Hospital laboratories count blood cells all day, and night staff do it between other jobs. They need a bench-top automated hematology analyzer with a rack sampler: it takes capped tubes from racks, mixes and samples each one, and reports a five-part white-cell differential. Urgent samples are offered by hand in an open tube, with gloves on and no hand free. A laboratory distributor buys the machine, installs it and services it on site, so a technician must reach the wet parts from the front.

Tubes are 13 x 75 mm with caps up to 16.5 mm across, 82 mm high overall, and carry barcode labels. A separate pneumatic unit supplies air at 3 bar and vacuum at 0.4 bar below atmosphere. Results leave by an RJ45 network socket, and mains enters by an IEC C14 inlet. The room is at 15 to 30 °C, surfaces are wiped with disinfectant, and the machine must satisfy IEC 61010-1.

The maker builds laboratory instruments and has its own sheet-metal shop. Its deburring tumbler takes only small parts, and assembly is by hand.

| Target or limit | Value |
|---|---|
| Yearly volume | 1,000 |
| Throughput | 70 samples an hour |
| Tubes loaded at once | 40 or more |
| Blood drawn, rack / by hand | 200 / 100 µl at most |
| Force to pierce a cap | up to 50 N |
| Width x depth x height, closed | 600 x 800 x 700 mm |
| Bench depth | 600 mm; the front may overhang |
| Mass | 70 kg at most |
| Mains | 230 V, 250 W |
| Push of anything still live with the cover open | 50 N at most |
| Internal leak caught below wet parts | 100 ml |
| Factory cost | €12,000 |

---

**Where the tube goes**

Seventy samples an hour leaves 51 s for each. At that pace, 40 tubes run for about half an hour unattended. I start with the sampler because it fixes the outline. Beside the analyzer, a tray pair 520 mm wide would make the machine over a metre wide, so it goes in front. Racks of ten enter the right tray, step left along a cross lane and leave into the left tray. The right tray and the lane together hold five racks, which is 50 tubes. At the end, four stand in the left tray and the fifth stays in the lane.

On a 600 mm bench the sampler has to hang past the edge. All four feet therefore stand under the main unit, and the sampler's pan has 30 mm upturned sides that act as beams.

Mixing could be done by tilting a whole rack. But the tenth tube would then wait nine cycles, nearly 8 minutes, while its cells settle, and ten tubes would need clamping. I lift out one tube at a time instead. A hand raises it 90 mm, swings it through 150° and draws it back 40 mm under a needle. Holding 20 g with its centre 17.5 mm off the swing axis takes under 0.004 N m. The drive gives 0.3 N m, far more than needed, because I use the same 42 mm stepper that drives both sampler belts. Pushing five full racks, about 1.5 kg at a friction of 0.3, takes 4.4 N against the belt's 18 N.

The cost aim decides how the rest moves. Lift, piercer, rinse cup and both syringes share one kind of slide: a bent steel frame, a miniature rail and a stepper with its own lead screw. Motions with only two positions (hand reach, rack feed-out, valve swing) get air cylinders, since air is there anyway.

**The needle's thrust**

The gripper closes with 12 N, so it can't hold a tube against 50 N of piercing. Raising the tube on to a fixed needle would add 87 mm to the lift's 90 mm, more than its 150 mm rail allows. So the needle moves, and a steel anvil on the lift carries the tube's round end. The gap under the tube is 0.5 mm, and the fingers grip 2 mm below the cap, so the tube seats before the cap reaches them.

I size this path for the piercer's 60 N peak. That takes 60 x 8 / (2π x 0.45) = 170 N mm at the screw, from a motor of 260 N mm. The lift must also carry its own 10 N, about 200 N mm, and gets a longer motor of 460 N mm. The anvil is 3 mm stainless. At its weakest section, beside two holes, 16.5 mm of width is left: 60 x 37.5 / 24.75 gives about 90 MPa, and up to twice that at the holes' edges, under the 210 MPa yield of common stainless sheet. The needle is 1.6 mm across with a 0.5 mm bore. When it meets the stopper about 80 mm is free, and even with both ends pinned and its vent groove allowed for, it would buckle only above 80 N.

**Small portions from little blood**

The tests need portions of 4, 3, 20 and 20 µl. A syringe with a 6 mm plunger and a 2 mm lead moves 0.28 µl per full step, which is 9% of the smallest portion. I let geometry measure instead: a rotary valve of three lapped alumina discs, 8 mm thick, cuts blood off in bores of 0.8, 0.7, 1.8 and 1.8 mm. A spring clamps the discs with 61 N. At a friction of 0.4 on two faces and a mean radius of 12.5 mm the drag is 0.6 N m; the cylinder's 15 N on a 55 mm arm gives 0.83 N m.

Needle, hand probe and the blood tube up to its sensor all have a 0.5 mm bore, so 150 µl makes a slug over 700 mm long. Needle and probe each pass through a rinse block, where diluent enters above and vacuum takes it off below. Four diaphragm pumps of 1 ml wash the portions into two mixing chambers and two heated cups; a fifth adds reagent to one of the chambers.

Red cells are counted at an electrical aperture, white cells in a laser flow cell. Two crossed cylindrical lenses, f 75 and f 40, turn the 0.6 x 1.5 mm beam into a spot about 100 µm wide and 21 µm high. The optics stand on one 12 mm aluminium plate on rubber mounts, under a steel lid that shuts the 5 mW laser in.

For hand-fed samples a large green plate behind the probe starts the test. The back of the hand holding the tube can press it; it gives way at 5.6 N in the middle.

**Wet, dry and the skin**

A cross bulkhead, a lengthwise spine and a shelf, all 2 mm zinc-plated steel, divide the box. Liquids lie to the right and in front, boards and supply behind the bulkhead, optics on top. This puts the flow cell above the electronics, for a short optical path. A leak tray lies under its lower ports and a sloping roof covers the supply, but the hazard stays open until its top hose has a tray too. Three moulded trays have sensing tapes that shut all valves.

The front needs compound shapes, so front cover, fascia and sampler shell are moulded in V-0 ABS with 3 mm walls, and the hood in smoked polycarbonate. At 1,000 a year I don't want to pay for more large moulds, so sides, top and rear are painted steel. These sheets, the sampler pan, its deck and the lane guide don't fit the tumbler; their edges are brushed to a 0.3 mm break. Base, bulkhead, spine, shelf and other large inner sheets don't fit it either; hands meet their edges in assembly and service, so they are brushed to the same 0.3 mm, though the model draws them square.

The cover lifts 100° on two hinges. Each brake holds 2 x 0.25 x 325 N x 37 mm = 6 N m, so the pair gives 12 N m against 3.3 N m of weight.

**Leads, assembly, service**

Wires and tubes pass the sheets through rubber grommets, seven of them in the bulkhead. The hand's leads hang in a loop from a clip, and the gripper's air tube and switch lead run through the hollow swing shaft, where they only twist.

Assembly starts with base, bulkhead and spine, then boards, wet bay and supply. Optical bench, hand with piercer, and sampler are built aside and go in whole. The rear panel follows the bench; front cover, side panels and top close the box. In service, lifting the cover opens syringes, chambers, red-cell detector and rotary valve; pumps, liquid valves and reservoirs are reached through the right side panel. With the cover up, both side panels off, leads and air tubes unplugged and four screws out, the sampler draws forward.

**Against the brief**

- **Volume, 1,000 a year:** the processes suit it, with large moulds only where the shape needs them. That shop and hand assembly can turn out 1,000 isn't shown; their hours have to be worked out.
- **Throughput:** to be tested. Handling takes about 17 s of the 51 s, ten mixing swings included; the fluid cycle is unproven.
- **Tubes:** met, 50.
- **Blood:** set at 150 µl from a rack and 85 µl by hand; clean filling of the valve at these volumes is to be tested.
- **Piercing:** 60 N peak by calculation; motor torque at 80 mm/s is to be tested.
- **Size:** met, 534 x 724 x 632 mm over screw heads and rear nipples.
- **Bench:** the feet fit on 600 mm with 60 mm left behind for hoses. I estimate that about 300 N on the sampler's front rim would lift the rear feet, so nobody should lean on it. Someone will, so brackets must hold the rear of the base down to the bench, which needs holes for them. With 100 kg on the rim, brackets at the rear panel together hold about (981 - 300) x 276 / 434 = 430 N. Each front foot then bears about (981 + 579 + 430) / 2 = 995 N, or 101 kg, and is rated at 36 kg. So a person's weight on the rim is missed: brackets, front feet, pan and the pan's hold in the base must be sized for it, and then tested.
- **Mass:** met by the design figure of 59 kg, not yet weighed; a few kilograms over would still pass.
- **Power:** missed by a little if all run at once. Steppers 144 W, heaters 45 W, processor 12 W, fans 6 W, ten valves 10 W, spinner 2.4 W and dye pump 2 W make 221 W, or about 252 W from the mains at a usual supply efficiency of 88%. The heaters must pause while all steppers run; the draw is then to be measured.
- **Cover open:** met. The steppers are cut; the cylinders stay under air, and the strongest pushes 39 N. There is no separate stop button.
- **Leaks:** each tray holds 311 x 83 x 6 mm, about 155 ml. Met under the reservoirs, the flow cell's lower ports, the sheath syringe's barrel and the left-hand chambers. Missed in places: the rear reagent and waste nipples, the pumps' seams, the flow cell's top hose, the blood pump's front fittings (which stand over the feed-out cylinder), the tip of the sheath syringe's relief valve, the red-cell detector's front nozzle, the hemoglobin cell's fittings, both rinse blocks, the rotary valve with its inlet selector and blood sensor, the right edge of the heated block, the selector valve below it and the reagent heater have no leak tray directly below them. Each must get a taped tray for 100 ml or a gutter into one of the three, first of all the flow cell's top hose above the electronics; the room has to be worked out.
- **Wet parts from the front:** missed for pumps, liquid valves, reservoirs and flow cell, which need panels off, and for the hemoglobin cell and the red cells' charge valve, which sit behind the fascia. Both must move up behind the cover, where room has to be found. For the others I ask the distributor whether access with panels off will do; if not, the wet bay and the optical bench need a new layout.
- **IEC 61010-1:** to be tested. V-0 mouldings, a separate earth stud, bonded panels and the hand guards serve it.
- **Room and wiping:** not shown. The temperature inside at 30 °C has to be worked out, and ABS and polycarbonate tried with the laboratories' disinfectants, since some crack them.
- **Barcodes and differential:** to be tested. The sampler turns each tube before a reader; the optics must tell five kinds of white cell apart.
- **Connections:** C14 inlet and RJ45 socket are fitted. The cylinders need 2.5 of the 3 bar; whether the vacuum draws fast enough belongs to the test of the fluid cycle.
- **Cost:** not costed; parts and labour must be priced before release. Shared slides, air cylinders and steel panels serve it. Against it stand the many wires and tubes, all laid by hand.

The axes have no encoders, so a lost step shows only at the next home switch.

The changes I still call for above aren't in the model that follows yet. Brackets, pan, its hold in the base, front feet, leaks, power and the places of hemoglobin cell and charge valve hold up its release; so does access to the other wet parts, until the distributor accepts it or the layout is changed.

design.py (build123d, millimetres) builds the pieces and their assembly, and ends with product, the parts list, where each made piece names the folder of its shop programs. Its other words: bodies: what moves as one, the first standing still; joins: how the copies of a body hold; joints: a tree, each at 0 in the pose drawn; stops: copies that meet at the end of a range; loops: pins that close a linkage; couples: gears, screws, belts and cables; followers: pushed along until they touch; springs: their two ends; cables: drawn only; order: each copy with the way it comes from, and how far; show: about six seconds of the product at work; along: threaded on before the wire is fixed; yearly: how many are made in a year; spec: the ratings, loads, sizes and flows of such a product; drives: what moves each axis; tools: tool points with their payload. Part 1 of 6:

FILE: design.py
"""Five-part hematology analyzer with a two-tray rack sampler. X to the right, Y rearward, Z up; the front cover's face is y = 0."""
import math
from collections import Counter, defaultdict, namedtuple
from contextlib import contextmanager
from functools import cache

from build123d import *

RIGHT, LEFT, BACK, FRONT, UP, DOWN = (1, 0, 0), (-1, 0, 0), (0, 1, 0), (0, -1, 0), (0, 0, 1), (0, 0, -1)
CUT = Mode.SUBTRACT
SIDES = (-1, 1)
M3, M4, M5 = 3, 4, 5  # tapped holes, at the major diameter
M3_CLEAR, M4_CLEAR = 3.4, 4.5

# Cabinet
HALF, HEIGHT = 265, 630
REAR = 500
FOOT_H = 15
COVER_BACK = 100  # where the mouldings meet the steel panels
WALL, DRAFT, SEAM, EDGE_R = 3, 1, 0.4, 8
TOP_SEAM = 1.4  # the cover's edge swings past the top panel
SHUT_OFF = 3  # a moulding's open edges lean so far from the pull, and cavity and core shut on each other along them
SLOPE, SHUT_SLOPE = (math.tan(math.radians(angle)) for angle in (DRAFT, SHUT_OFF))
CORNER_R, ROOT_R = WALL / 2, WALL / 4  # inside corners between walls, and at the roots of ribs and bosses

# Front cover and fascia
CREASE_Z, CREASE_R, CROWN_Y = 578, 30, 28
BULGE_Y, BULGE_FLAT, BULGE_HALF, BULGE_TOP = -12, 121, 134, 596
SEAM_Z, BROW_Z, BROW_R = 235, 398, 22
RECESS_X, RECESS_Y, RECESS_TOP = 136, 75, 335
GUARD_X, GUARD_W, GUARD_Y = 206, 88, 20
LAMP_X, LAMP_Z, LAMP_W, LAMP_H = 208, 445, 6, 16
WINDOW_HALF, WINDOW_TOP = 104, 440  # opening behind the hood
SPRUE_Z, SPRUE_HOLE = 449, 7  # where the sprue is drilled out
POD_X, POD_KNEE, POD_FOOT = -121, 195, 140
APRON_X, APRON_Y, STEP_Y = 74, 30, 38
NOTCH_X, NOTCH_Z = (-56, 42), 104
START_X, START_Z, START_W, START_H = 203, 286, 86, 80
DRIP_X, DRIP_W, DRIP_Y, DRIP_LIP, DRIP_BACK = 203, 90, 28, 11, 28
THIN_WALL = 2.5  # of start plate and drip tray
THIN_EDGE_R = 1.5 * THIN_WALL

# Hood and lane cover
HOOD_HALF, HOOD_FACE, HOOD_FRONT, HOOD_FLANK = 125, 92, -100, -77
HOOD_TOP, HOOD_SHOULDER, HOOD_RIDGE, HOOD_CREASE, HOOD_ELBOW = 462, 449, (-68, 445), 393, 366
HOOD_BOW_Z, HOOD_BOW_R, HOOD_CHIN, HOOD_R, HOOD_CORNER = 514, (271, 322), -72, 5, 18
HOOD_SCREWS = [(s * 112, y, z) for s in SIDES for y, z in ((-66, 265), (-36, 415))]  # where the cover's posts meet the hood's bosses
ARCH_HALF, ARCH_KNEE, ARCH_TOP = 34, (-159, 125), (-88, 188)

# Sampler, racks and tubes
SAMPLER_HALF, SAMPLER_FRONT, SAMPLER_BACK, SAMPLER_TOP = 260, -210, 18, 100
SAMPLER_BEVEL = (10, 13)
TRAY_LEFT, TRAY_RIGHT, TRAY_BACK = -246, 242, -31
OUT_TRAY_FRONT, IN_TRAY_FRONT = -172, -163
RACK_L, RACK_W, RACK_H, RACK_FLOOR, PITCH, PLACES = 204, 24, 53, 10.5, 20, 10
LANE_Y, LANE_END, LANE_START, FULL_RACK = -44, -143, 139, (-137, -159)
TUBE_D, TUBE_L, CAP_D, CAP_H, CAP_TOP = 13, 75, 16.5, 20, 82

# Chassis, all of it
SHEET, PANEL, HEAVY, FLANGE = 2, 1.5, 3, 22
EDGE_BREAK = 0.3  # on the cut edges of large sheets that a hand meets
BASE_TOP = FOOT_H + SHEET
PAN_TOP = BASE_TOP + SHEET
POST_H = 60
DECK_Z = PAN_TOP + POST_H + PANEL
INNER, CEILING = HALF - PANEL, HEIGHT - PANEL
BULKHEAD, SPINE, SHELF = 135, 110, 410
DRY_Y, WET_X, BACK_Y = BULKHEAD + SHEET, SPINE + SHEET, REAR - SHEET
SHELL_SCREWS = [(-200, -188), (-60, -188), (110, -178), (-225, 9), (-90, 9), (240, 9)]
READER_AT, READER_SKEW, READER_H, READER_HOLES = (26.5, -3), 20, 44, [(-6, 8), (6, 8)]  # the reader's window; it looks aslant, past the hand and the label's glare
RIM_SCREW = (56, 3)
FASCIA_Y, FASCIA_Z = 88, (32, 200)  # screws in the fascia's sides
FOOT_BEAM, FOOT_X, FOOT_YS = (50, 12), 232, (66, 455)  # the beam's width and depth
LEAK_TRAY, TRAY_WALL, TRAY_RUNNER, TRAY_SCREWS = (316, 88, 8), 2, 0.5, [(-100, 25), (100, 25)]

# Swan-neck hinges under the top panel, all of it
HINGE_Y, HINGE_Z, COVER_OPEN = 125, 622, 100
HINGE_X, HINGE_BOSS_Y, HINGE_BOSS_Z = 92, 4, (455, 555)  # the cover's bosses
NECK_R, BRAKE_R, BRAKE_ANGLE, ARM_OFF, BRAKE_WASHER = (29, 58), 37, 195, 14, 1.2

# Guides and drives, all
RAIL_W, RAIL_H, RAIL_PITCH = 12, 8, 25  # miniature profile rail 12
CARRIAGE_L, CARRIAGE_W, CARRIAGE_H, CARRIAGE_HOLES = 34.7, 27, 13, (7.5, 10)
MOTOR_S, MOTOR_L, LIFT_MOTOR_L, MOTOR_HOLES, MOTOR_PILOT = 42.3, 34, 48, 15.5, 22  # NEMA 17
SWITCH_OFF, SWITCH_HOLES = 27, 9.5  # a home switch from its rail; its screws from its slot
PULLEY_R, BIG_PULLEY_R, BELT_W, BELT_T = 6.1, 12.5, 6, 1  # GT2, 20 and 40 teeth
BELT_OFF, PULLEY_Z, MOTOR_OFF, IDLER_OFF, SLIDE_H = 24, 25, 41, 29, 35
YOKE_Z = PAN_TOP + CARRIAGE_H + SLIDE_H
BELT_SQUEEZE, FEED_RAIL, FEED_CENTRES, FEED_STROKE, FEED_FINGERS, FEED_PARK = 0.2, (174, -91), 180, 130, (50, 233), -186
STEP_RAIL, STEP_CENTRES, STEP_STROKE, FIN_OFF, FIN_W = (-42, -5), 340, LANE_START - LANE_END, 40, 10
EJECT_STROKE, EJECT_Y = 30, -1
SCREW_Y, NUT_Z, NUT_H, NUT_HOLES, PAD_Y = -29, -27, 26, 8, -41  # in a screw slide, from its motor's face and its back
SLIDE_SCREWS = (19.5, (-50, -122))
LIFT_STROKE, REACH_STROKE, SWING, JAW_STROKE, PIERCE_STROKE = 90, 40, 150, 2.5, 87
FINGER_H, GRIP_GAP = 10, 2  # the fingers pass this far under the caps
HAND_X, HAND_Z = -15, DECK_Z + RACK_FLOOR + CAP_TOP - CAP_H - GRIP_GAP - FINGER_H / 2 + LIFT_STROKE
MAST_X, LIFT_Y, PIERCER_Y, PIERCER_Z = -92, 86, 17, 418
REACH_DROP, CYLINDER_DROP = 57, 28  # reach rail below the lift motor; reach cylinder below the rail
GRIPPER_BACK, BEARINGS, BEARING_LIP, SWING_CENTRES = 21, (31, 65), 2, 48.6
NEEDLE_Y, NEEDLE_D, NEEDLE_BORE, NEEDLE_L, WASH_Z = LANE_Y + REACH_STROKE, 1.6, 0.5, 118, 276
WASH_SIZE, WASH_HOLES, WASH_SLOT = (24, 16, 20), 8, 7.4  # slots let each rinse block be set 2 either way, across its needle
ANVIL_GAP, ANVIL_W, ANVIL_SCREWS = 0.5, 26, [(-11, 203), (-11, 228)]  # under the tube in the raised hand
HAND_GUARD, HAND_GUARD_TOP, HAND_GUARD_SCREWS = (-57.5, -24), 232, [(-68, -14), (-68, 4)]  # its corner
VALVE_Z, VALVE_FACE, DISC_T, VALVE_SWING, VALVE_ARM, VALVE_PIN = 460, 68, 8, 40, 55, 12.5
PROBE_Y, PROBE_L, RINSE_X, RINSE_Z, RINSE_STROKE, CUP_Z = 48, 108, 140, 490, 80, 371
SELECTOR_Z = 392  # underside of the valve that chooses between probe and needle
FERRULE_PORT, FERRULE_STUD, FERRULE_L = 7, 8, 3.5  # a tube nut is longer than its M5 port is deep, so that ferrule and tube bear on the flat floor
SYRINGE_X, SYRINGE_Z, PLUNGER_Y, PLUNGER_TOP, BARREL_TOP, BARREL_L = (-160, -230), 565, -56, -48, -112, 62
BLOOD_STROKE, SHEATH_STROKE, PLUNGER_D, PLUNGER_L, BORE_L = 20, 25, 6, 78, 44
BARREL_FRONT, OUTLET_Z, RELIEF_Z = -17, -11.5, -30
BUSH_D, BUSH_L, SEAL_SEAT, FLOAT_HOLE, FLOAT_SHOULDER, THRUST_WASHER = 10, 6, 2, 5.5, 4, 0.8

# Wet side, optics and electrics, all
MANIFOLD_L, MANIFOLD_H, GALLERY_Z, MANIFOLD_SCREWS = 210, 25, 9, [(-99, 15), (99, 15)]
STEEL_THREAD, PLASTIC_THREAD, PORT_DEPTH = 4, 10, 13  # of M5 fittings
VALVE_PLACES = [(k - 3.5) * 24 for k in range(8)]
STATIONS, STATION_ROWS, STATION_PORT, STATION_SCREWS = [(k - 2) * 24 for k in range(5)], (-11, 11), -29, [(-62, 0), (62, 0)]
AIR_PITCH, AIR_VALVE_Y, AIR_OUTLET_Y, PRESSURE_Y, EXHAUST_Y, PUMP_VALVES, CYLINDER_VALVES = 12, -7, 15, 2, -12, 6, 11
PUMP_YS, PUMP_Z, PUMP_HOLES = [185 + 55 * k for k in range(5)], 205, 14
TANK_YS, TANK_X, TANK_Z, TANK = [256 + 64 * k for k in range(4)], 152, 137, (44, 90)  # outside diameter, depth
CHAMBER_XS, CHAMBER_Y, CHAMBER_Z, CHAMBER = (-216, -164), 108, 340, (24, 55)
REACTOR, REACTOR_SIZE, REACTOR_WELLS = (45, 108, 500), (92, 44, 58), 23
CELL_SIZE, HGB_X, HGB_Z = (36, 16, 50), CHAMBER_XS[1], 200
LIGHT_PATH, LIGHT_BORE, CELL_WINDOW = 10, 3, (5, 1)
DETECTOR_X, DETECTOR_Z, DETECTOR_T, ELECTRODE_Z = sum(CHAMBER_XS) / 2, 268, 22, 8  # above the fascia, where the lifted cover lays it open
BENCH, BENCH_SIZE, BENCH_T, MOUNT_H, BEAM_H = (-40, 315), (330, 230), 12, 15, 25
BENCH_TOP = SHELF + SHEET + MOUNT_H + BENCH_T
FLOW_CELL, BENCH_WAY, WASTE_WAY, WET_WAY = (-20, 245), (-125, 375), (35, 330), (200, 330)  # liquids stay above the shelf until they are over the wet bay
SUPPLY_X, SUPPLY_Y, PLINTH_H, ROOF_Z, ROOF_SLOPE = -150, 320, 18, 106, 4
FAN_XS, FAN_Z, FAN_HOLES, INLET, NETWORK = (-180, -40), 330, 41.25, (-180, 95), (-90, 95)
NIPPLES = [(150, 250), (150, 290), (150, 330), (150, 370), (200, 70), (60, 160), (60, 290)]  # four reagents, waste, air, vacuum
BOARD_SIZE, VALVE_BOARD_SIZE, BOARD_T, BOARD_INSET, STANDOFF_H = (160, 100), (160, 140), 1.6, 5, 10
BOARD_PLACES = {"upper": (-157, 290), "lower": (-157, 170), "valve": (5, 296), "processor": (5, 170)}


# ---------------------------------------------------------------- features

def at(point=(0, 0, 0), z=UP, x=None):
    """A place: its origin, where its z axis points and where its x axis points."""
    return Location(Plane(origin=point, z_dir=z, x_dir=x or (BACK if abs(Vector(z).X) > 0.9 else RIGHT)))


def block(x0, x1, y0, y1, z0, z1, mode=Mode.ADD):
    with Locations(((x0 + x1) / 2, (y0 + y1) / 2, (z0 + z1) / 2)):
        Box(abs(x1 - x0), abs(y1 - y0), abs(z1 - z0), mode=mode)


def outline(plane, corners):
    """A sketch through corners (u, v), or (u, v, radius) where they are round."""
    with BuildSketch(plane) as sketch:
        area = sum(a[0] * b[1] - b[0] * a[1] for a, b in zip(corners, [*corners[1:], corners[0]]))
        Polygon(*[c[:2] for c in (corners if area > 0 else corners[::-1])], align=None)
        for u, v, radius in (c for c in corners if len(c) > 2 and c[2]):
            fillet(sketch.vertices().sort_by_distance((u, v, 0))[0], radius)
    return sketch.sketch


def prism(axis, lo, hi, corners, mode=Mode.ADD):
    """Extrudes corners from lo to hi along axis; they are given in the other two coordinates."""
    plane, way = {"x": (Plane.YZ.offset(lo), RIGHT), "y": (Plane.XZ.offset(-lo), BACK), "z": (Plane.XY.offset(lo), UP)}[axis]
    extrude(outline(plane, corners), amount=hi - lo, dir=way, mode=mode)


def rect(u0, u1, v0, v1, radius=0):
    return [(u0, v0, radius), (u1, v0, radius), (u1, v1, radius), (u0, v1, radius)]


def folded(axis, lo, hi, path, t, radius=None):
    """Bent sheet from lo to hi along axis. path is the face that lies outside the first bend; bends have an inner radius of t."""
    radius = radius or t
    ways = [(Vector(*b) - Vector(*a)).normalized() for a, b in zip(path, path[1:])]
    turns = [math.copysign(1, a.cross(b).Z) for a, b in zip(ways, ways[1:])]
    inward = [Vector(-w.Y, w.X) * turns[0] for w in ways]
    shifts = [inward[0], *((a + b) / (1 + a.dot(b)) for a, b in zip(inward, inward[1:])), inward[-1]]
    near = [0, *(radius + t * (turn == turns[0]) for turn in turns), 0]
    far = [0, *(radius + t * (turn != turns[0]) for turn in turns), 0]
    face = [(u, v, r) for (u, v), r in zip(path, near)]
    other = [(u + s.X * t, v + s.Y * t, r) for (u, v), s, r in zip(path, shifts, far)]
    prism(axis, lo, hi, face + other[::-1])


def turned(profile, mode=Mode.ADD):
    """Revolves (radius, z) corners about Z."""
    revolve(outline(Plane.XZ, profile), Axis.Z, mode=mode)


def holes(d, points, face, depth):
    """Holes from points on a face that looks that way."""
    with Locations(*[at(p, face) for p in points]):
        Cylinder(d / 2, depth, align=(Align.CENTER, Align.CENTER, Align.MAX), mode=CUT)


def pegs(d, points, way, length, tip=None, mode=Mode.ADD):
    """Round pegs that stand on points; with tip they taper to that diameter."""
    with Locations(*[at(p, way) for p in points]):
        if tip:
            Cone(d / 2, tip / 2, length, align=(Align.CENTER, Align.CENTER, Align.MIN), mode=mode)
        else:
            Cylinder(d / 2, length, align=(Align.CENTER, Align.CENTER, Align.MIN), mode=mode)


def slots(length, width, points, face, along, depth):
    with BuildSketch(*[Plane(origin=p, z_dir=face, x_dir=along) for p in points]) as sketch:
        SlotOverall(length, width)
    extrude(sketch.sketch, amount=depth, dir=-Vector(face), mode=CUT)


def on_x(x, points):
    return [(x, y, z) for y, z in points]


def on_y(y, points):
    return [(x, y, z) for x, z in points]


def on_z(z, points):
    return [(x, y, z) for x, y in points]


def grid(us, vs):
    return [(u, v) for u in us for v in vs]


def about(centre, reach):
    return (centre - reach, centre + reach)


def spots(place, points):
    """Points of a placed piece, in the frame that it is placed in."""
    return [tuple((place * Pos(*p)).position) for p in points]


def facet(point, normal, inset):
    """Cuts off what lies outside a face through point, set in by inset."""
    split(bisect_by=Plane(origin=point, z_dir=normal).offset(-inset), keep=Keep.BOTTOM)


def facet_through(a, b, c, inset):
    """The same for a face through three points that looks forward."""
    normal = (Vector(b) - Vector(a)).cross(Vector(c) - Vector(a))
    facet(a, normal if normal.Y < 0 else -normal, inset)


def flanks(x0, x1, y, inset):
    """Both sides of a moulding that is drawn forward; they stand at x0 and x1 at depth y."""
    facet((x0, y, 0), (-1, -SLOPE, 0), inset)
    facet((x1, y, 0), (1, -SLOPE, 0), inset)


def fin(x, root, corners, thick=WALL):
    """A rib across x with corners (y, z); it is so thick at y = root, and drafted from there."""
    way = math.copysign(0.6 * SLOPE, sum(c[0] for c in corners) / len(corners) - root)
    with BuildPart() as rib:
        prism("x", *about(x, thick / 2), corners)
        for s in SIDES:
            facet((x + s * thick / 2, root, 0), (s, way, 0), 0)
    return rib.part


def drawn(y, corners, slope):
    """A solid with corners (x, z) at depth y, which runs to behind the mouldings, rises by slope and leans to the right by the shut-off."""
    with BuildPart() as solid:
        extrude(outline(Plane.XZ.offset(-y), corners), amount=COVER_BACK + 10 - y, dir=(SHUT_SLOPE, 1, slope))
    return solid.part


def edges_at(part, *points):
    return [min(part.edges(), key=lambda e: e.distance_to(p)) for p in points]


def creased(part, edge):
    middle = edge @ 0.5
    first, second = (face.normal_at(middle) for face in part.faces() if edge in face.edges())
    return first.get_angle(second) > 1


def inside_corners(part):
    """The edges at which two faces meet in a sharp hollow."""
    normals = defaultdict(list)
    for face in part.faces():
        for edge in face.edges():
            normals[edge].append(face.normal_at(edge @ 0.5))
    return [edge for edge, (first, *others) in normals.items() for second in others
            if first.get_angle(second) > 10 and part.part.is_inside(edge @ 0.5 + (first - second).normalized() * 0.05)]


def brushed(sheet):
    """A cut and bent sheet with the edges of both its faces broken; holes under 8 across stay square, for their screws and clinch nuts."""
    with BuildPart() as piece:
        add(sheet)
        beside = defaultdict(list)
        for face in piece.faces():
            for edge in face.edges():
                beside[edge].append(face)
        skin, rim = list(piece.faces().sort_by(SortBy.AREA)[-2:]), []
        for face in skin:
            for edge in (e for e in face.edges() if not (e.is_closed and e.radius < 4)):
                first, second = (f.normal_at(edge @ 0.5) for f in beside[edge])
                if first.get_angle(second) > 1:
                    rim.append(edge)
                else:
                    skin += [f for f in beside[edge] if f not in skin]
        chamfer(rim, EDGE_BREAK)
    return piece.part


def side_edges(part, side, before):
    """The edges of the largest face on that side that lie ahead of y = before."""
    face = max((f for f in part.faces() if f.normal_at().X * side > 0.99), key=lambda f: f.area)
    return [e for e in face.edges() if e.center().Y < before]


# ---------------------------------------------------------------- moulded covers
# Each form gives the outer body of a cover, or with a wall the room inside it.

@cache
def front_cover_form(wall=0):
    back, low, brow = COVER_BACK + wall, SEAM_Z - 20, BROW_Z + wall
    with BuildPart() as recess:
        prism("x", RECESS_X - 5, HALF + 10, [(-BROW_R, low - 1), (-BROW_R, brow + 2 * BROW_R), (wall, brow + 2 * BROW_R), (wall, brow, BROW_R - wall),
                                             (RECESS_Y + wall, brow - 3, 12 + wall), (RECESS_Y + wall, low - 1)])
        facet((RECESS_X, 0, 0), (-1, SLOPE, 0), -wall)
        fillet(edges_at(recess, (RECESS_X, RECESS_Y, RECESS_TOP)), CORNER_R + wall)
    with BuildPart() as head:
        prism("x", -HALF - 5, HALF + 5, [(back, low), (wall, low), (wall, HEIGHT), (back, HEIGHT)])
        facet((0, COVER_BACK, HEIGHT), (0, -SLOPE, 1), wall)
        facet_through((0, 0, CREASE_Z), (1, 0, CREASE_Z), (0, CROWN_Y, HEIGHT), wall)
        fillet(edges_at(head, (0, 0, CREASE_Z)), CREASE_R - wall)
        fillet(edges_at(head, (0, CROWN_Y, HEIGHT)), 2 * EDGE_R - wall)
        add(recess.part, mode=CUT)
        flanks(-HALF, HALF, COVER_BACK, wall)
        fillet([e for s in SIDES for e in side_edges(head, s, COVER_BACK - 1) if e.center().Z > low + 1], EDGE_R - wall)
        facet((0, COVER_BACK, low + wall + 1), (0, -SLOPE, -1), 0)
    with BuildPart() as bulge:
        block(-BULGE_HALF - 9, BULGE_HALF + 9, BULGE_Y + wall, 20, low + 8 + wall, BULGE_TOP + 20)
        for s in SIDES:
            facet_through((s * BULGE_FLAT, BULGE_Y, 0), (s * BULGE_FLAT, BULGE_Y, 1), (s * BULGE_HALF, 0, 0), wall)
        facet_through((0, BULGE_Y, CREASE_Z - 4), (1, BULGE_Y, CREASE_Z - 4), (0, 11, BULGE_TOP), wall)
        fillet(edges_at(bulge, (0, BULGE_Y, CREASE_Z - 4)), CREASE_R - 10 - wall)
        fillet([e for e in bulge.edges() if BULGE_FLAT - 6 < abs(e.center().X) < BULGE_HALF + 6 and e.center().Y < 5 and e.center().Z > SEAM_Z], 12 - wall)
        block(0, HALF, wall, RECESS_Y, low, brow + 2 * BROW_R, CUT)
        facet((0, 20, low + 8 + wall), (0, -SLOPE, -1), 0)
    with BuildPart() as guard:
        block(GUARD_X - GUARD_W, GUARD_X + GUARD_W, GUARD_Y + wall, RECESS_Y + 10, RECESS_TOP - 10, BROW_Z + 15)
        flanks(*about(GUARD_X, GUARD_W / 2), GUARD_Y, wall)
        fillet(guard.edges().filter_by(Axis.Z).group_by(Axis.Y)[0], EDGE_R - wall)
        facet((0, RECESS_Y + 10, RECESS_TOP - 10 + wall), (0, -SLOPE, -1), 0)
    with BuildPart() as form:
        add([head.part, bulge.part, guard.part])
        fillet(edges_at(form, (GUARD_X, GUARD_Y + wall, brow - 1)), CORNER_R + wall)
        for x, y, z in HOOD_SCREWS:  # hollow posts
            pegs(11 - 1.4 * wall, [(x, y + wall, z)], BACK, BULGE_Y + 5 - y, tip=12.6 - 1.4 * wall)
        if wall:  # a cove where the raised panel's flank meets the side of the recess
            run = (BULGE_HALF - BULGE_FLAT) / -BULGE_Y
            flank, side = BULGE_HALF - wall * math.hypot(1, run), RECESS_X - wall * math.hypot(1, SLOPE)
            y = (side - flank) / (run - SLOPE)
            prism("z", low, brow, [(flank, 0), (flank + y * run, y, wall), (side + 2 * y * SLOPE, 2 * y), (side + 1, 2 * y), (side + 1, 0)], CUT)
            fillet([e for e in form.edges().filter_by(GeomType.CIRCLE) if e.center().Y < BULGE_Y], 0.5)
        else:
            fillet([e for e in inside_corners(form) if e.center().X < RECESS_X + 5 and e.center().Z > SEAM_Z], CORNER_R)
    return form.part


COVER_STEP, FASCIA_STEP = RECESS_X + 5, RECESS_X + 2 + SEAM  # where each one's edge steps up, on the back wall of the recess


@cache
def under_seam(step, gap=0):
    """What lies below the seam between front cover and fascia, which falls to the rear by the shut-off."""
    y, far = BULGE_Y - 1, HALF + 60
    x, low, high = step - (RECESS_Y - y) * SHUT_SLOPE, SEAM_Z - gap - y * SHUT_SLOPE, RECESS_TOP - gap + (PROBE_Y - y) * SHUT_SLOPE
    return drawn(y, [(-far, -50), (-far, low), (x, low), (x, high), (far, high), (far, -50)], -SHUT_SLOPE)


@cache
def recess_notch():
    """The side of the recess ends ahead of the fascia."""
    return drawn(RECESS_Y - 1, rect(RECESS_X - 9, COVER_STEP + 0.5, 0, RECESS_TOP - 1), SHUT_SLOPE)


@cache
def make_front_cover():
    with BuildPart() as cover:
        add(front_cover_form())
        add(front_cover_form(WALL), mode=CUT)
        add([under_seam(COVER_STEP), recess_notch()], mode=CUT)
        prism("y", BULGE_Y - 1, 0, rect(-WINDOW_HALF, WINDOW_HALF, 0, WINDOW_TOP, 10), CUT)
        slots(LAMP_H, LAMP_W, [(LAMP_X, 0, LAMP_Z)], FRONT, UP, WALL)
        holes(M3_CLEAR, HOOD_SCREWS, FRONT, WALL)
        holes(SPRUE_HOLE, [(0, BULGE_Y, SPRUE_Z)], FRONT, WALL)
        inside, (low, high) = BULGE_Y + WALL, HINGE_BOSS_Z  # bosses for the hinge arms, and the rib that ties them
        bosses = grid(about(0, HINGE_X), HINGE_BOSS_Z)
        add([fin(x, inside, [(inside - 1, low - 9), (HINGE_BOSS_Y - 2, low - 1), (HINGE_BOSS_Y - 2, high + 1), (inside - 1, high + 9)]) for x in about(0, HINGE_X)])
        pegs(7.7, on_y(inside - 1, bosses), BACK, HINGE_BOSS_Y - inside + 1, tip=7.2)
        fillet([e for e in inside_corners(cover) if abs(e.center().Y - inside) < 0.01], ROOT_R)
        pegs(2.8, on_y(inside, bosses), BACK, HINGE_BOSS_Y - inside, mode=CUT)
    return cover.part


@cache
def fascia_form(wall=0):
    back, low, high, ledge = COVER_BACK + wall, FOOT_H - 10, RECESS_TOP + 12, SAMPLER_TOP - wall
    nose = SAMPLER_BACK + SEAM + wall
    toe = (nose + (ledge - low) * SHUT_SLOPE, low)  # below the ledge the face leans with the rear edge of the sampler's shell
    with BuildPart() as pod:
        prism("x", -HALF - 5, POD_X + 5, [(back, low), toe, (nose, ledge, 60 - wall), (nose, POD_FOOT, 60 + wall), (wall, POD_KNEE, 60 - wall), (wall, SEAM_Z + 12), (back, SEAM_Z + 12)])
        flanks(-HALF, POD_X, COVER_BACK, wall)
        fillet([e for s in SIDES for e in side_edges(pod, s, toe[0] + 1)], EDGE_R - wall)
    with BuildPart() as recess:
        prism("x", 0, HALF + 5, [(back, low), toe, (nose, ledge, 9 - wall), (RECESS_Y + wall, ledge + 1, 6 + wall), (RECESS_Y + wall, high), (back, high)])
        facet((HALF, COVER_BACK, 0), (1, -SLOPE, 0), wall)
        fillet(side_edges(recess, 1, RECESS_Y + wall + 1), 5 - wall)
    with BuildPart() as form:
        add([pod.part, recess.part])
        prism("x", POD_X - 20, 10, [(back, low), toe, (nose, ledge, 9 - wall), (RECESS_Y + wall, ledge + 1), (back, ledge + 1)])
        prism("z", low, high, [(POD_X - 20, back), (POD_X - 20, APRON_Y + wall), (APRON_X - wall / 2, APRON_Y + wall, 6 - wall), (APRON_X + 6 - wall / 2, STEP_Y + wall),
                               (RECESS_X - wall, STEP_Y + wall, EDGE_R - wall), (RECESS_X + 2 - wall, RECESS_Y + 10), (RECESS_X + 2 - wall, back)])
        fillet(edges_at(form, (APRON_X + 6 - wall / 2, STEP_Y + wall, SEAM_Z)), CORNER_R + wall)
        fillet([e for e in inside_corners(form) if e.length > 40 and e.center().Z < SEAM_Z], CORNER_R + wall)
        facet((0, COVER_BACK, low + wall + 1), (0, -SLOPE, -1), 0)
    return form.part


@cache
def sampler_way():
    """The sampler runs in here."""
    with BuildPart() as way:
        extrude(outline(Plane.XZ.offset(-SAMPLER_BACK), rect(*about(0, SAMPLER_HALF - WALL), 0, SAMPLER_TOP - WALL - 1.5)), amount=-COVER_BACK, taper=-0.6 * DRAFT)
        extrude(outline(Plane.XZ.offset(-SAMPLER_BACK), rect(LANE_END - 27, LANE_END + 25, DECK_Z, SAMPLER_TOP - WALL + 0.5, 2)), amount=-20, taper=-0.6 * DRAFT)  # 2 over the feed-out cylinder
    return way.part


FASCIA_FOOT = Plane(origin=(0, COVER_BACK, FOOT_H), z_dir=(0, SHUT_SLOPE, 1))


@cache
def make_fascia():
    cheek = DRIP_X + DRIP_W / 2 + 4 + WALL / 2
    with BuildPart() as fascia:
        add(fascia_form())
        add(fascia_form(WALL), mode=CUT)
        add(fin(cheek, RECESS_Y, [(DRIP_Y - 1, SAMPLER_TOP - 1), (DRIP_Y, SAMPLER_TOP + DRIP_LIP), (RECESS_Y + 1, SAMPLER_TOP + DRIP_BACK), (RECESS_Y + 1, SAMPLER_TOP - 1)]))
        fillet([e for e in inside_corners(fascia) if abs(e.center().X - cheek) < WALL and e.length > 10], ROOT_R)
        add(under_seam(FASCIA_STEP, SEAM), mode=Mode.INTERSECT)
        split(bisect_by=FASCIA_FOOT, keep=Keep.TOP)
        add(sampler_way(), mode=CUT)
        prism("y", 0, RECESS_Y, rect(*NOTCH_X, NOTCH_Z, HEIGHT, 4), CUT)
        prism("y", RECESS_Y - 1, COVER_BACK, rect(*about(START_X, START_W / 2 + 1.5), *about(START_Z, START_H / 2 + 1.5), 5), CUT)
        prism("y", RECESS_Y - 1, COVER_BACK, rect(*about(DRIP_X, DRIP_W / 2 + 1), SAMPLER_TOP + DRIP_BACK - 6, SAMPLER_TOP + DRIP_BACK + 1.5, 2), CUT)  # the slot over the drip tray's back
        for side in SIDES:
            holes(M4_CLEAR, on_x(side * HALF, grid([FASCIA_Y], FASCIA_Z)), (side, 0, 0), 2 * WALL)
    return fascia.part


@cache
def hood_form(wall=0):
    (ridge_y, ridge_z), (near, far) = HOOD_RIDGE, HOOD_BOW_R
    lean = math.hypot(far - near, HOOD_CHIN - HOOD_FRONT) / (HOOD_CHIN - HOOD_FRONT)
    with BuildPart() as bow:
        turned([(0, HOOD_FRONT + wall), (near - wall * lean + wall * (far - near) / (HOOD_CHIN - HOOD_FRONT), HOOD_FRONT + wall),
                (far - wall, HOOD_CHIN + wall * 0.55), (far + 4 - wall, BULGE_Y + 20), (0, BULGE_Y + 20)])
    with BuildPart() as form:
        with Locations(at((0, 0, HOOD_BOW_Z), BACK, UP)):
            add(bow.part)
        facet_through((0, BULGE_Y, HOOD_TOP), (1, BULGE_Y, HOOD_TOP), (0, ridge_y, ridge_z), wall)
        facet_through((0, HOOD_FRONT, HOOD_CREASE), (1, HOOD_FRONT, HOOD_CREASE), (0, ridge_y, ridge_z), wall)
        for s in SIDES:
            crease, ridge, elbow = (s * HOOD_FACE, HOOD_FRONT, HOOD_CREASE), (s * HOOD_FACE, ridge_y, ridge_z), (s * (HOOD_HALF - 2), HOOD_FLANK, HOOD_ELBOW)
            facet_through((s * HOOD_HALF, BULGE_Y, 0), (s * HOOD_HALF, BULGE_Y, 1), elbow, wall)
            facet_through(crease, (*crease[:2], 0), elbow, wall)
            facet_through(crease, ridge, elbow, wall)
            facet_through(ridge, (s * HOOD_FACE, BULGE_Y, HOOD_TOP), (s * HOOD_HALF, BULGE_Y, HOOD_SHOULDER), wall)
        corner = HOOD_BOW_Z - math.sqrt(far ** 2 - HOOD_HALF ** 2)
        fillet(edges_at(form, *((s * HOOD_HALF, (HOOD_CHIN + BULGE_Y) / 2, corner) for s in SIDES)), HOOD_CORNER - wall)
        fillet([e for e in form.edges() if e.center().Y < BULGE_Y + 19 and creased(form, e)], HOOD_R - wall)
        facet((0, BULGE_Y + wall, 0), BACK, 0)
    return form.part


@cache
def hand_way():
    """The way for hand and tube through the hood's underside."""
    with BuildPart() as way:
        prism("z", 0, SEAM_Z, [(-HOOD_FACE, HOOD_CHIN + 6, 6), (HOOD_FACE, HOOD_CHIN + 6, 6), (HOOD_FACE + 4, 0), (-HOOD_FACE - 4, 0)])
    return way.part


@cache
def make_hood():
    with BuildPart() as bores:
        pegs(2.5, HOOD_SCREWS, FRONT, 25)
        add(hood_form(WALL), mode=Mode.INTERSECT)
    with BuildPart() as bosses:
        pegs(6, HOOD_SCREWS, FRONT, 25, tip=6.7)
        add(hood_form(WALL / 2), mode=Mode.INTERSECT)
        add(bores.part, mode=CUT)
    with BuildPart() as hood:
        add(hood_form())
        add(hood_form(WALL), mode=CUT)
        add(bosses.part)
        add(hand_way(), mode=CUT)
    return hood.part


GUIDE_END = LANE_Y - RACK_W / 2 - 0.5  # the guides of both trays end here, and keep the rack in its lane
ARCH_EDGE = Plane(origin=(0, GUIDE_END, DECK_Z), z_dir=(0, 1, SHUT_SLOPE))  # the lane cover's open rear


@cache
def lane_cover_form(wall=0):
    (knee_y, knee_z), (top_y, top_z) = ARCH_KNEE, ARCH_TOP
    with BuildPart() as form:
        block(-ARCH_HALF, ARCH_HALF, IN_TRAY_FRONT, GUIDE_END + 12, DECK_Z - wall, top_z - wall)
        facet_through((0, IN_TRAY_FRONT + 1, DECK_Z), (1, IN_TRAY_FRONT + 1, DECK_Z), (0, knee_y, knee_z), wall)
        facet_through((0, knee_y, knee_z), (1, knee_y, knee_z), (0, top_y, top_z), wall)
        fillet(edges_at(form, (0, knee_y, knee_z), (0, top_y, top_z)), 30 - wall)
        for s in SIDES:
            facet((s * (ARCH_HALF - 0.1), 0, DECK_Z), (s, 0, 1.5 * SLOPE), wall)
        fillet([e for s in SIDES for e in side_edges(form, s, GUIDE_END + 11) if e.center().Z > DECK_Z + 1], 5 - wall)
    return form.part


ARCH_SCREWS = grid(about(0, 10), [IN_TRAY_FRONT - 7])


@cache
def feed_guide():
    """It runs the length of the right tray, with a lead-in at the front and a ramp that a rack slides off."""
    right, front = LANE_START - RACK_L / 2 - 0.5, IN_TRAY_FRONT + 6
    with BuildPart() as guide:
        prism("z", DECK_Z, DECK_Z + 8, [(ARCH_HALF - 2, front), (ARCH_HALF - 0.5, front), (right, front + 12), (right, GUIDE_END - 1.5), (right - 2.5, GUIDE_END), (ARCH_HALF - 2, GUIDE_END)])
        facet((right, 0, DECK_Z + 2), (2, 0, 1), 0)
    return guide.part


@cache
def make_lane_cover():
    with BuildPart() as cover:
        add(lane_cover_form())
        add(lane_cover_form(WALL), mode=CUT)
        prism("z", DECK_Z, DECK_Z + WALL, [(-17, IN_TRAY_FRONT - 13, 2), (17, IN_TRAY_FRONT - 13, 2), (17, IN_TRAY_FRONT + 3), (-17, IN_TRAY_FRONT + 3)])  # foot under the rim
        left = LANE_END + RACK_L / 2 + 0.5  # the left tray's guide, with its lead-in
        prism("z", DECK_Z, DECK_Z + WALL, [(left, -135, 1), (2 - ARCH_HALF, -135), (2 - ARCH_HALF, GUIDE_END, 1), (left + 2.5, GUIDE_END, 1), (left, GUIDE_END - 14)])
        add(feed_guide())
        fillet([e for e in inside_corners(cover) if e.length > 30], CORNER_R)
        split(bisect_by=ARCH_EDGE, keep=Keep.BOTTOM)
        holes(M3_CLEAR, on_z(DECK_Z + WALL, ARCH_SCREWS), UP, WALL)
    return cover.part


SHELL_EDGE = Plane(origin=(0, SAMPLER_BACK, SAMPLER_TOP), z_dir=(0, 1, SHUT_SLOPE))  # the shell's open rear


@cache
def sampler_shell_form(wall=0):
    run, drop = SAMPLER_BEVEL
    with BuildPart() as form:
        block(-SAMPLER_HALF - 1, SAMPLER_HALF + 1, SAMPLER_FRONT - 1, SAMPLER_BACK + 12, BASE_TOP - wall, SAMPLER_TOP - wall)
        facet((0, SAMPLER_FRONT, BASE_TOP), (0, -1, SLOPE), wall)
        facet_through((0, SAMPLER_FRONT + 1, SAMPLER_TOP - drop), (1, SAMPLER_FRONT + 1, SAMPLER_TOP - drop), (0, SAMPLER_FRONT + run, SAMPLER_TOP), wall)
        fillet(edges_at(form, (0, SAMPLER_FRONT, SAMPLER_TOP - drop), (0, SAMPLER_FRONT + run, SAMPLER_TOP)), EDGE_R - wall)
        for s in SIDES:
            facet((s * SAMPLER_HALF, 0, BASE_TOP), (s, 0, SLOPE), wall)
        fillet([e for s in SIDES for e in side_edges(form, s, SAMPLER_BACK + 11) if e.center().Z > BASE_TOP + 1], 6 - wall)
    return form.part


def tray_well(grow):
    """The well of both trays and the lane, drafted toward the top and widened by grow."""
    left, right, back, out, into, step = TRAY_LEFT - grow, TRAY_RIGHT + grow, TRAY_BACK + grow, OUT_TRAY_FRONT - grow, IN_TRAY_FRONT - grow, -ARCH_HALF + grow
    corners = [(left, back, 1 + grow), (left, out, 1 + grow), (step, out, 1 + grow), (step, into, 2.5), (right, into, 1 + grow), (right, back, 1 + grow)]
    with BuildPart() as well:
        extrude(outline(Plane.XY.offset(DECK_Z + SEAM), corners), amount=SAMPLER_TOP - DECK_Z - SEAM + (-1 if grow else 1), taper=-SHUT_OFF)
    return well.part


READER = Pos(*READER_AT, SAMPLER_TOP + SHEET) * Rot(0, 0, -READER_SKEW)
READER_SCREWS = [p[:2] for p in spots(READER, on_z(0, READER_HOLES))]


@cache
def make_sampler_shell():
    with BuildPart() as shell:
        add(sampler_shell_form())
        add(sampler_shell_form(WALL), mode=CUT)
        split(bisect_by=SHELL_EDGE, keep=Keep.BOTTOM)
        add(tray_well(2))
        add(tray_well(0), mode=CUT)
        lip = SAMPLER_TOP - WALL - 1.5
        block(TRAY_LEFT + 20, TRAY_RIGHT + 4, TRAY_BACK - 2, TRAY_BACK + 4, DECK_Z, lip, CUT)  # the steel guides and the pusher stand here
        block(TRAY_RIGHT - 18, TRAY_RIGHT + 4, IN_TRAY_FRONT - 4, TRAY_BACK, DECK_Z, lip, CUT)
        block(-19, 60, IN_TRAY_FRONT - 4, IN_TRAY_FRONT + 1, DECK_Z, lip - 2, CUT)
        pegs(7, on_z(DECK_Z, [*SHELL_SCREWS, RIM_SCREW]), UP, SAMPLER_TOP - DECK_Z - 2, tip=7.7)
        pegs(2.8, on_z(DECK_Z, SHELL_SCREWS), UP, SAMPLER_TOP - DECK_Z - WALL, mode=CUT)
        holes(M3_CLEAR, on_z(SAMPLER_TOP, READER_SCREWS + HAND_GUARD_SCREWS), UP, WALL)
        well = rect(HAND_GUARD[0] + 1, HAND_X + 12, *about(NEEDLE_Y, ANVIL_W / 2 + 3), 2)  # the anvil dips in here
        extrude(outline(Plane.XY.offset(SAMPLER_TOP - WALL), well), amount=WALL, taper=-DRAFT, mode=CUT)
        pegs(M3_CLEAR + 0.3, on_z(DECK_Z, [RIM_SCREW]), UP, SAMPLER_TOP - DECK_Z, tip=M3_CLEAR, mode=CUT)
    return shell.part


RACK_PLACES = [(k - (PLACES - 1) / 2) * PITCH for k in range(PLACES)]
RACK_WINDOW, RACK_GROOVE = (8, 13, 43), (11, 6)  # width, from, to; width, depth
TALL_POCKETS = (3, 5)
SOCKET = (13.5, 14.1)  # at the floor and under the mouth: a 13 mm tube leans 1.3 at the fingers


@cache
def rack_form():
    with BuildPart() as form:
        with BuildSketch():
            RectangleRounded(RACK_L, RACK_W, 2)
        extrude(amount=RACK_H, taper=0.5)
    return form.part


@cache
def rack_side_cores(open_top=False):
    """What a slide forms: the windows and the pockets between them. On the reader's side the windows are open to the top, so that a whole barcode is seen."""
    width, low, high = RACK_WINDOW
    face, window_top = Plane.XZ.offset(RACK_W / 2), RACK_H + 5 if open_top else high
    with BuildPart() as cores:
        with BuildSketch(face):
            with Locations(*[(x, (low + window_top) / 2) for x in RACK_PLACES]):
                RectangleRounded(width, window_top - low, 2.5)
        extrude(amount=-RACK_W / 2 + 4, taper=DRAFT)
        with BuildSketch(face):
            for k, x in enumerate(RACK_PLACES[1:]):
                top = RACK_H - 3 if k in TALL_POCKETS else high + 1
                with Locations((x - PITCH / 2, (RACK_FLOOR + top) / 2)):
                    RectangleRounded(5, top - RACK_FLOOR, 1)
            with Locations(*[(s * (RACK_L / 2 - 4), (RACK_FLOOR + RACK_H - 3) / 2) for s in SIDES]):
                RectangleRounded(4, RACK_H - 3 - RACK_FLOOR, 1)
        extrude(amount=-8, taper=8)
        with BuildSketch(face):  # narrower, they go on to a web between the sockets
            with Locations(*[(x - PITCH / 2, (RACK_FLOOR + high + 1) / 2) for x in RACK_PLACES[1:]]):
                RectangleRounded(3, high + 1 - RACK_FLOOR, 1)
        extrude(amount=1 - RACK_W / 2, taper=2)
        block(-RACK_L, RACK_L, -RACK_W, RACK_W, RACK_H, RACK_H + 10, CUT)
    return cores.part


@cache
def make_rack():
    width, depth = RACK_GROOVE
    with BuildPart() as rack:
        add(rack_form())
        pegs(SOCKET[0], on_z(RACK_FLOOR, grid(RACK_PLACES, [0])), UP, RACK_H - RACK_FLOOR - 8, tip=SOCKET[1], mode=CUT)
        pegs(SOCKET[1], on_z(RACK_H - 8, grid(RACK_PLACES, [0])), UP, 8, tip=18, mode=CUT)
        add([rack_side_cores(), mirror(rack_side_cores(open_top=True), Plane.XZ, mode=Mode.PRIVATE)], mode=CUT)
        corners = [x - PITCH / 2 for k, x in enumerate(RACK_PLACES[1:]) if k not in TALL_POCKETS]
        pegs(4.4, on_z(RACK_H, grid(corners, about(0, 7.6))), DOWN, 7, tip=4, mode=CUT)  # cored from above
        with BuildSketch():  # cored from below
            with Locations(*[(s * (RACK_L / 4 + 2.5), 0) for s in SIDES]):
                RectangleRounded(RACK_L / 2 - 11, RACK_W - 5, 1)
            RectangleRounded(width - 1, RACK_W - 5, 1)
        extrude(amount=RACK_FLOOR - 2.5, taper=DRAFT, mode=CUT)
        side = [(width / 2 + 2, -RACK_W / 2 - 1), (width / 2, 2.5 - RACK_W / 2), (width / 2, RACK_W / 2 - 2.5), (width / 2 + 2, RACK_W / 2 + 1)]
        extrude(outline(Plane.XY, side + [(-x, y) for x, y in side[::-1]]), amount=depth, taper=2, mode=CUT)  # takes the shuttle's fin, by flared mouths
    return rack.part


START_PIVOT, START_EARS, START_RIB, START_SEAT, START_ROCK = (14, 32), 30, (-37.2, 10, 7), -1, 2.4  # from the middle of the window


@cache
def start_plate_form(wall=0):
    """Its origin is the middle of the window, in the face of the recess."""
    with BuildPart() as form:
        with BuildSketch(Plane.XZ.offset(-WALL - 1 - wall)):
            RectangleRounded(START_W - 2 * wall, START_H - 2 * wall, 4.5 - wall)
        extrude(amount=12, taper=2)
        pegs(2 * (60 + wall), [(0, -64, -START_H)], UP, 2 * START_H, mode=CUT)  # hollow for the finger
        fillet([e for e in form.edges().filter_by(Axis.Z) if abs(e.center().X) < START_W / 3], 10 - wall)
        fillet([e for e in form.edges() if e.center().Y < 0 and creased(form, e)], THIN_EDGE_R - wall)
    return form.part


@cache
def start_plate_ears():
    y, z = START_PIVOT
    return Part([fin(s * START_EARS, -6.5, [(-6.5, z - 8), (y + 5, z - 5, 4), (y + 5, z + 5, 4), (-6.5, z + 5.5)]).solid() for s in SIDES])


@cache
def make_start_plate():
    y, z = START_PIVOT
    with BuildPart() as plate:
        add(start_plate_form())
        add(start_plate_form(THIN_WALL), mode=CUT)
        add(start_plate_ears())
        x, y_end, z_mid = START_RIB
        add(fin(x, -6.5, [(-6.5, z_mid - 7), (y_end, z_mid - 6), (y_end, z_mid + 6), (-6.5, z_mid + 7)], 0.6 * WALL))  # rib that works the switch
        block(-10, 10, WALL, WALL + 2, -START_H / 2 - 5, -START_H / 2 + 1.5)  # lip that stops behind the wall
        pegs(12, [(0, START_SEAT - 1.5, 0)], BACK, 1.5)  # seat and pilot of the return spring
        pegs(9, [(0, START_SEAT, 0)], BACK, 4, tip=8.7)
        pegs(5.2, [(0, START_SEAT - 0.5, 0)], BACK, 4.5, tip=5.5, mode=CUT)
        holes(3.6, [(START_W / 2, y, z)], RIGHT, START_W)
    return plate.part


@cache
def drip_tray_form(wall=0):
    """Its origin is the middle of its front edge, on the ledge."""
    deep = RECESS_Y - DRIP_Y - 1
    with BuildPart() as form:
        with BuildSketch(Plane.XY.offset(wall)):
            with Locations((0, deep / 2 - 2)):
                RectangleRounded(DRIP_W - 4 - 2 * wall, deep - 3 - 2 * wall, 5 - wall)
        extrude(amount=DRIP_BACK + 1, taper=-3)
        fillet(form.edges().group_by(Axis.Z)[0], THIN_EDGE_R - wall)
    return form.part


@cache
def make_drip_tray():
    with BuildPart() as tray:
        add(drip_tray_form())
        add(drip_tray_form(THIN_WALL), mode=CUT)
        facet((0, 0, DRIP_LIP), (0, DRIP_LIP - DRIP_BACK, RECESS_Y - DRIP_Y), 0)
    return tray.part


@cache
def make_sample_tube():
    r = TUBE_D / 2
    with BuildPart() as tube:
        turned([(0, 0), (r, 0, r - 0.5), (r, TUBE_L), (r - 1, TUBE_L), (r - 1, 1, r - 1.5), (0, 1)])
    return tube.part


@cache
def make_tube_cap():
    r, low = CAP_D / 2, CAP_TOP - CAP_H
    with BuildPart() as cap:
        turned([(TUBE_D / 2 - 0.15, low), (r, low), (r, CAP_TOP - 5), (r - 0.6, CAP_TOP - 4), (r - 0.6, CAP_TOP, 1.2), (3.5, CAP_TOP), (3.2, CAP_TOP - 4), (0.9, CAP_TOP - 4), (0.9, TUBE_L), (TUBE_D / 2 - 0.15, TUBE_L)])
    return cap.part


# ---------------------------------------------------------------- chassis and panels
# They are built in the product's frame, and take their screw holes from the screws that are fitted further down.

screw_holes = defaultdict(list)


def drill_for(piece):
    kinds = defaultdict(list)
    for d, point, face, depth in dict.fromkeys(screw_holes[piece]):
        kinds[d, face, depth].append(point)
    for (d, face, depth), points in kinds.items():
        holes(d, points, face, depth)


TAB_X = HALF - WALL - (COVER_BACK - FASCIA_Y + 6) * SLOPE  # inside of the fascia at its screws
EDGE_X = INNER - 3 * SHEET
GROMMET_D, GROMMET_HOLE = 30, 30.2
TOP_WAY, MAST_WAY, LEFT_WAY, RIGHT_WAY, UPPER_WET_WAY, LOWER_WET_WAY, SAMPLE_WAY = BULKHEAD_WAYS = [(-20, 575), (-20, 385), (-190, 85), (40, 85), (236, 385), (215, 95), (-62, 454)]
LEAD_WAY, TUBE_WAY = SPINE_WAYS = [(174, 252), (378, 252)]
FEET = grid(about(0, FOOT_X), FOOT_YS)
SHELF_WAYS = [(TOP_WAY[0], 170), BENCH_WAY, WET_WAY]
PAN_HALF, PAN_FRONT, PAN_BACK, PAN_SIDE = 256, SAMPLER_FRONT + 4, 130, 30
TONGUE_TOP, PAN_PLAY, PAN_SCREWS = BASE_TOP + 18, 0.2, grid((113, 125), [BASE_TOP + 15])  # the sampler's pan slides in between two ears of the base, and hooks under the bulkhead


@cache
def make_base():
    with BuildPart() as base:
        prism("z", FOOT_H, BASE_TOP, rect(-EDGE_X + 1, EDGE_X - 1, 42, BACK_Y, 3))
        for s in SIDES:
            folded("y", DRY_Y + FLANGE + 2, BACK_Y - FLANGE - 2, [(s * (EDGE_X - 2), FOOT_H), (s * INNER, FOOT_H), (s * INNER, FOOT_H + FLANGE + 3)], SHEET)
            folded("y", FASCIA_Y - 8, FASCIA_Y + 10, [(s * (EDGE_X - 2), FOOT_H), (s * TAB_X, FOOT_H), (s * TAB_X, FOOT_H + FLANGE + 3)], SHEET)
            (near, _), (far, _), ear = *PAN_SCREWS, PAN_HALF + PAN_PLAY + SHEET
            block(s * (PAN_HALF - 6), s * HALF, near - 8, far + 8, FOOT_H, BASE_TOP, CUT)
            folded("y", near - 6, far + 6, [(s * (PAN_HALF - 7), FOOT_H), (s * ear, FOOT_H), (s * ear, FOOT_H + FLANGE + 3)], SHEET)
        drill_for("Base")
    return base.part


@cache
def make_foot_beam():
    """It runs under the base from foot to foot, and carries the tongue ahead of the bulkhead."""
    (wide, deep), (front, rear) = FOOT_BEAM, FOOT_YS
    with BuildPart() as beam:
        folded("y", front - 22, rear + 22, [(-wide / 2, FOOT_H - deep), (-wide / 2, FOOT_H), (wide / 2, FOOT_H), (wide / 2, FOOT_H - deep)], SHEET)
        holes(5.5, on_z(FOOT_H, grid([0], FOOT_YS)), UP, SHEET)
    return beam.part

@cache
def leak_tray_form(wall=0):
    length, width, high = LEAK_TRAY
    with BuildPart() as form:
        with BuildSketch(Plane.XY.offset(wall)):
            RectangleRounded(length - 1 - 2 * wall, width - 1 - 2 * wall, 8 - wall)
        extrude(amount=high, taper=-3)
        if wall:
            fillet(form.edges().group_by(Axis.Z)[0], 1)
    return form.part


@cache
def make_leak_tray():
    """It holds 150 ml, more than a reservoir. Its screws pass through bosses as high as its rim."""
    high = LEAK_TRAY[2]
    with BuildPart() as tray:
        add(leak_tray_form())
        add(leak_tray_form(TRAY_WALL), mode=CUT)
        pegs(7.4, on_z(TRAY_WALL, TRAY_SCREWS), UP, high - TRAY_WALL, tip=7)
        for x, _ in TRAY_SCREWS:  # two runners lift its floor over the nut of a foot
            prism("y", 8 - LEAK_TRAY[1] / 2, LEAK_TRAY[1] / 2 - 8, [(x - 4, 0), (x - 3.5, -TRAY_RUNNER), (x + 3.5, -TRAY_RUNNER), (x + 4, 0)])
        pegs(M3_CLEAR + 0.2, on_z(-TRAY_RUNNER, TRAY_SCREWS), UP, high + TRAY_RUNNER, tip=M3_CLEAR, mode=CUT)
    return tray.part


@cache
def make_bulkhead():
    with BuildPart() as wall:
        prism("y", BULKHEAD, DRY_Y, rect(-EDGE_X, EDGE_X, BASE_TOP + 6, CEILING - 8, 3))
        folded("x", -250, 250, [(BULKHEAD, BASE_TOP + 10), (BULKHEAD, BASE_TOP), (DRY_Y + FLANGE - 2, BASE_TOP)], SHEET)
        folded("x", -250, 250, [(DRY_Y, CEILING - 10), (DRY_Y, CEILING), (COVER_BACK + 8, CEILING)], SHEET)
        for x in about(-ARM_OFF, HINGE_X):  # the hinges' necks swing through these slits
            block(x - 2, x + 9, COVER_BACK, DRY_Y, HINGE_Z - NECK_R[1] - 3, HEIGHT, CUT)
            block(x - 8, x + 15, COVER_BACK, HINGE_Y + 6, HINGE_Z, HEIGHT, CUT)  # room for the pivot and its nut
        for s in SIDES:
            for low, high in ((45, FASCIA_Z[1] - 22), (FASCIA_Z[1] + 22, 590)):
                folded("z", low, high, [(s * EDGE_X, BULKHEAD), (s * INNER, BULKHEAD), (s * INNER, DRY_Y + FLANGE - 2)], SHEET)
            folded("z", *about(FASCIA_Z[1], 15), [(s * (EDGE_X - 1), DRY_Y), (s * TAB_X, DRY_Y), (s * TAB_X, FASCIA_Y - 8)], SHEET)
            block(s * (PAN_HALF - SHEET - 0.5), s * HALF, BULKHEAD, DRY_Y, BASE_TOP, TONGUE_TOP + PAN_PLAY, CUT)
        holes(GROMMET_HOLE, on_y(BULKHEAD, BULKHEAD_WAYS), FRONT, SHEET)
        drill_for("Bulkhead")
    return wall.part


@cache
def make_spine():
    toe = WET_X - FLANGE - 2
    with BuildPart() as spine:
        prism("x", SPINE, WET_X, rect(DRY_Y + 6, BACK_Y - 6, BASE_TOP + 6, SHELF - 6, 3))
        folded("z", 45, SHELF - 28, [(toe, DRY_Y), (WET_X, DRY_Y), (WET_X, BACK_Y), (toe, BACK_Y)], SHEET)
        folded("y", DRY_Y + FLANGE + 2, BACK_Y - FLANGE - 2, [(toe, BASE_TOP), (WET_X, BASE_TOP), (WET_X, SHELF), (toe, SHELF)], SHEET)
        holes(GROMMET_HOLE, on_x(WET_X, SPINE_WAYS), RIGHT, SHEET)
        holes(25, on_x(WET_X, grid(PUMP_YS, [PUMP_Z])), RIGHT, SHEET)
        drill_for("Spine")
    return spine.part


@cache
def make_shelf():
    top = SHELF + FLANGE + 2
    with BuildPart() as shelf:
        prism("z", SHELF, SHELF + SHEET, rect(-250, 250, DRY_Y + 6, BACK_Y - 6, 3))
        folded("x", -245, 245, [(DRY_Y, top), (DRY_Y, SHELF), (BACK_Y, SHELF), (BACK_Y, top)], SHEET)
        folded("y", DRY_Y + FLANGE + 2, BACK_Y - FLANGE - 2, [(-256, top), (-256, SHELF), (256, SHELF), (256, top)], SHEET)
        holes(GROMMET_HOLE, on_z(SHELF, SHELF_WAYS), DOWN, SHEET)
        drill_for("Shelf")
    return shelf.part


@cache
def raw_rear_panel():
    toe = BACK_Y - FLANGE + 2
    with BuildPart() as panel:
        prism("y", BACK_Y, REAR, rect(-EDGE_X, EDGE_X, BASE_TOP + 6, CEILING - 8, 3))
        folded("x", -250, 250, [(toe, BASE_TOP), (REAR, BASE_TOP), (REAR, CEILING), (toe, CEILING)], SHEET)
        folded("z", 45, 590, [(-INNER, toe), (-INNER, REAR), (INNER, REAR), (INNER, toe)], SHEET)
        for k in range(-4, 5):  # fan grilles
            slots(2 * math.sqrt(44 ** 2 - (9 * k) ** 2) - 4, 5, on_y(REAR, grid(FAN_XS, [FAN_Z + 9 * k])), BACK, RIGHT, SHEET)
        prism("y", BACK_Y, REAR, rect(*about(INLET[0], 13.75), *about(INLET[1], 23.75), 1), CUT)  # IEC 60320 C14
        prism("y", BACK_Y, REAR, rect(*about(NETWORK[0], 8.5), *about(NETWORK[1], 8), 1), CUT)  # RJ45
        holes(8.2, on_y(REAR, NIPPLES), BACK, SHEET)
        drill_for("Rear panel")
    return panel.part


@cache
def make_rear_panel():
    return brushed(raw_rear_panel())


PANEL_TOP = HEIGHT - 30
PANEL_SCREWS = [*grid((DRY_Y + 11, BACK_Y - 11), (80, 320, 560)), *grid((220, 440), [FOOT_H + 15])]


@cache
def raw_side_panel():
    with BuildPart() as panel:
        prism("x", 0, PANEL, rect(COVER_BACK + SEAM, REAR, FOOT_H, PANEL_TOP - SEAM, 1))
        slots(50, 5, on_x(0, grid(range(230, 441, 70), range(70, 121, 10))), LEFT, BACK, PANEL)  # air inlet
        holes(M4_CLEAR, on_x(0, PANEL_SCREWS), LEFT, PANEL)
        drill_for("Side panel")
    return panel.part


@cache
def make_side_panel():
    return brushed(raw_side_panel())


@cache
def raw_top_panel():
    with BuildPart() as panel:
        folded("y", COVER_BACK + TOP_SEAM, REAR, [(-HALF, PANEL_TOP), (-HALF, HEIGHT), (HALF, HEIGHT), (HALF, PANEL_TOP)], PANEL, EDGE_R - PANEL)
        drill_for("Top panel")
    return panel.part


@cache
def make_top_panel():
    return brushed(raw_top_panel())


PLINTH_X = SUPPLY_X + 64
PLINTH_SCREWS = grid([PLINTH_X + 17], about(SUPPLY_Y, 70))


@cache
def make_supply_plinth():
    """It lifts the supply out of a spill."""
    top, left = BASE_TOP + PLINTH_H - PANEL, SUPPLY_X - 60
    with BuildPart() as plinth:
        folded("y", *about(SUPPLY_Y, 85), [(PLINTH_X + 25, BASE_TOP), (PLINTH_X, BASE_TOP), (PLINTH_X, top), (left, top), (left, BASE_TOP)], PANEL)
        drill_for("Supply plinth")
    return plinth.part


@cache
def make_drip_roof():
    """It covers the supply's vents and terminals, and falls toward its wall."""
    wall, low, span = PLINTH_X + 4, BASE_TOP + PANEL, 133
    with BuildPart() as roof:
        folded("y", SUPPLY_Y - 115, SUPPLY_Y + 125, [(PLINTH_X + 25, low), (wall, low), (wall, ROOF_Z), (wall - span, ROOF_Z + span * math.tan(math.radians(ROOF_SLOPE)))], PANEL)
        drill_for("Drip roof")
    return roof.part


# ---------------------------------------------------------------- cover hinges
# Their origin is below the arm's left face. The brake screw runs in the arm's slot, whose end is the stop.

def round_hinge(r, angle):
    return (HINGE_Y + r * math.cos(math.radians(angle)), HINGE_Z + r * math.sin(math.radians(angle)))


BRAKE_AT, BRACKET_X, BRAKE_PLAY = round_hinge(BRAKE_R, BRAKE_ANGLE), HEAVY + BRAKE_WASHER, 0.2
BRACKET_SCREWS = grid([BRACKET_X + 16], (538, 609))
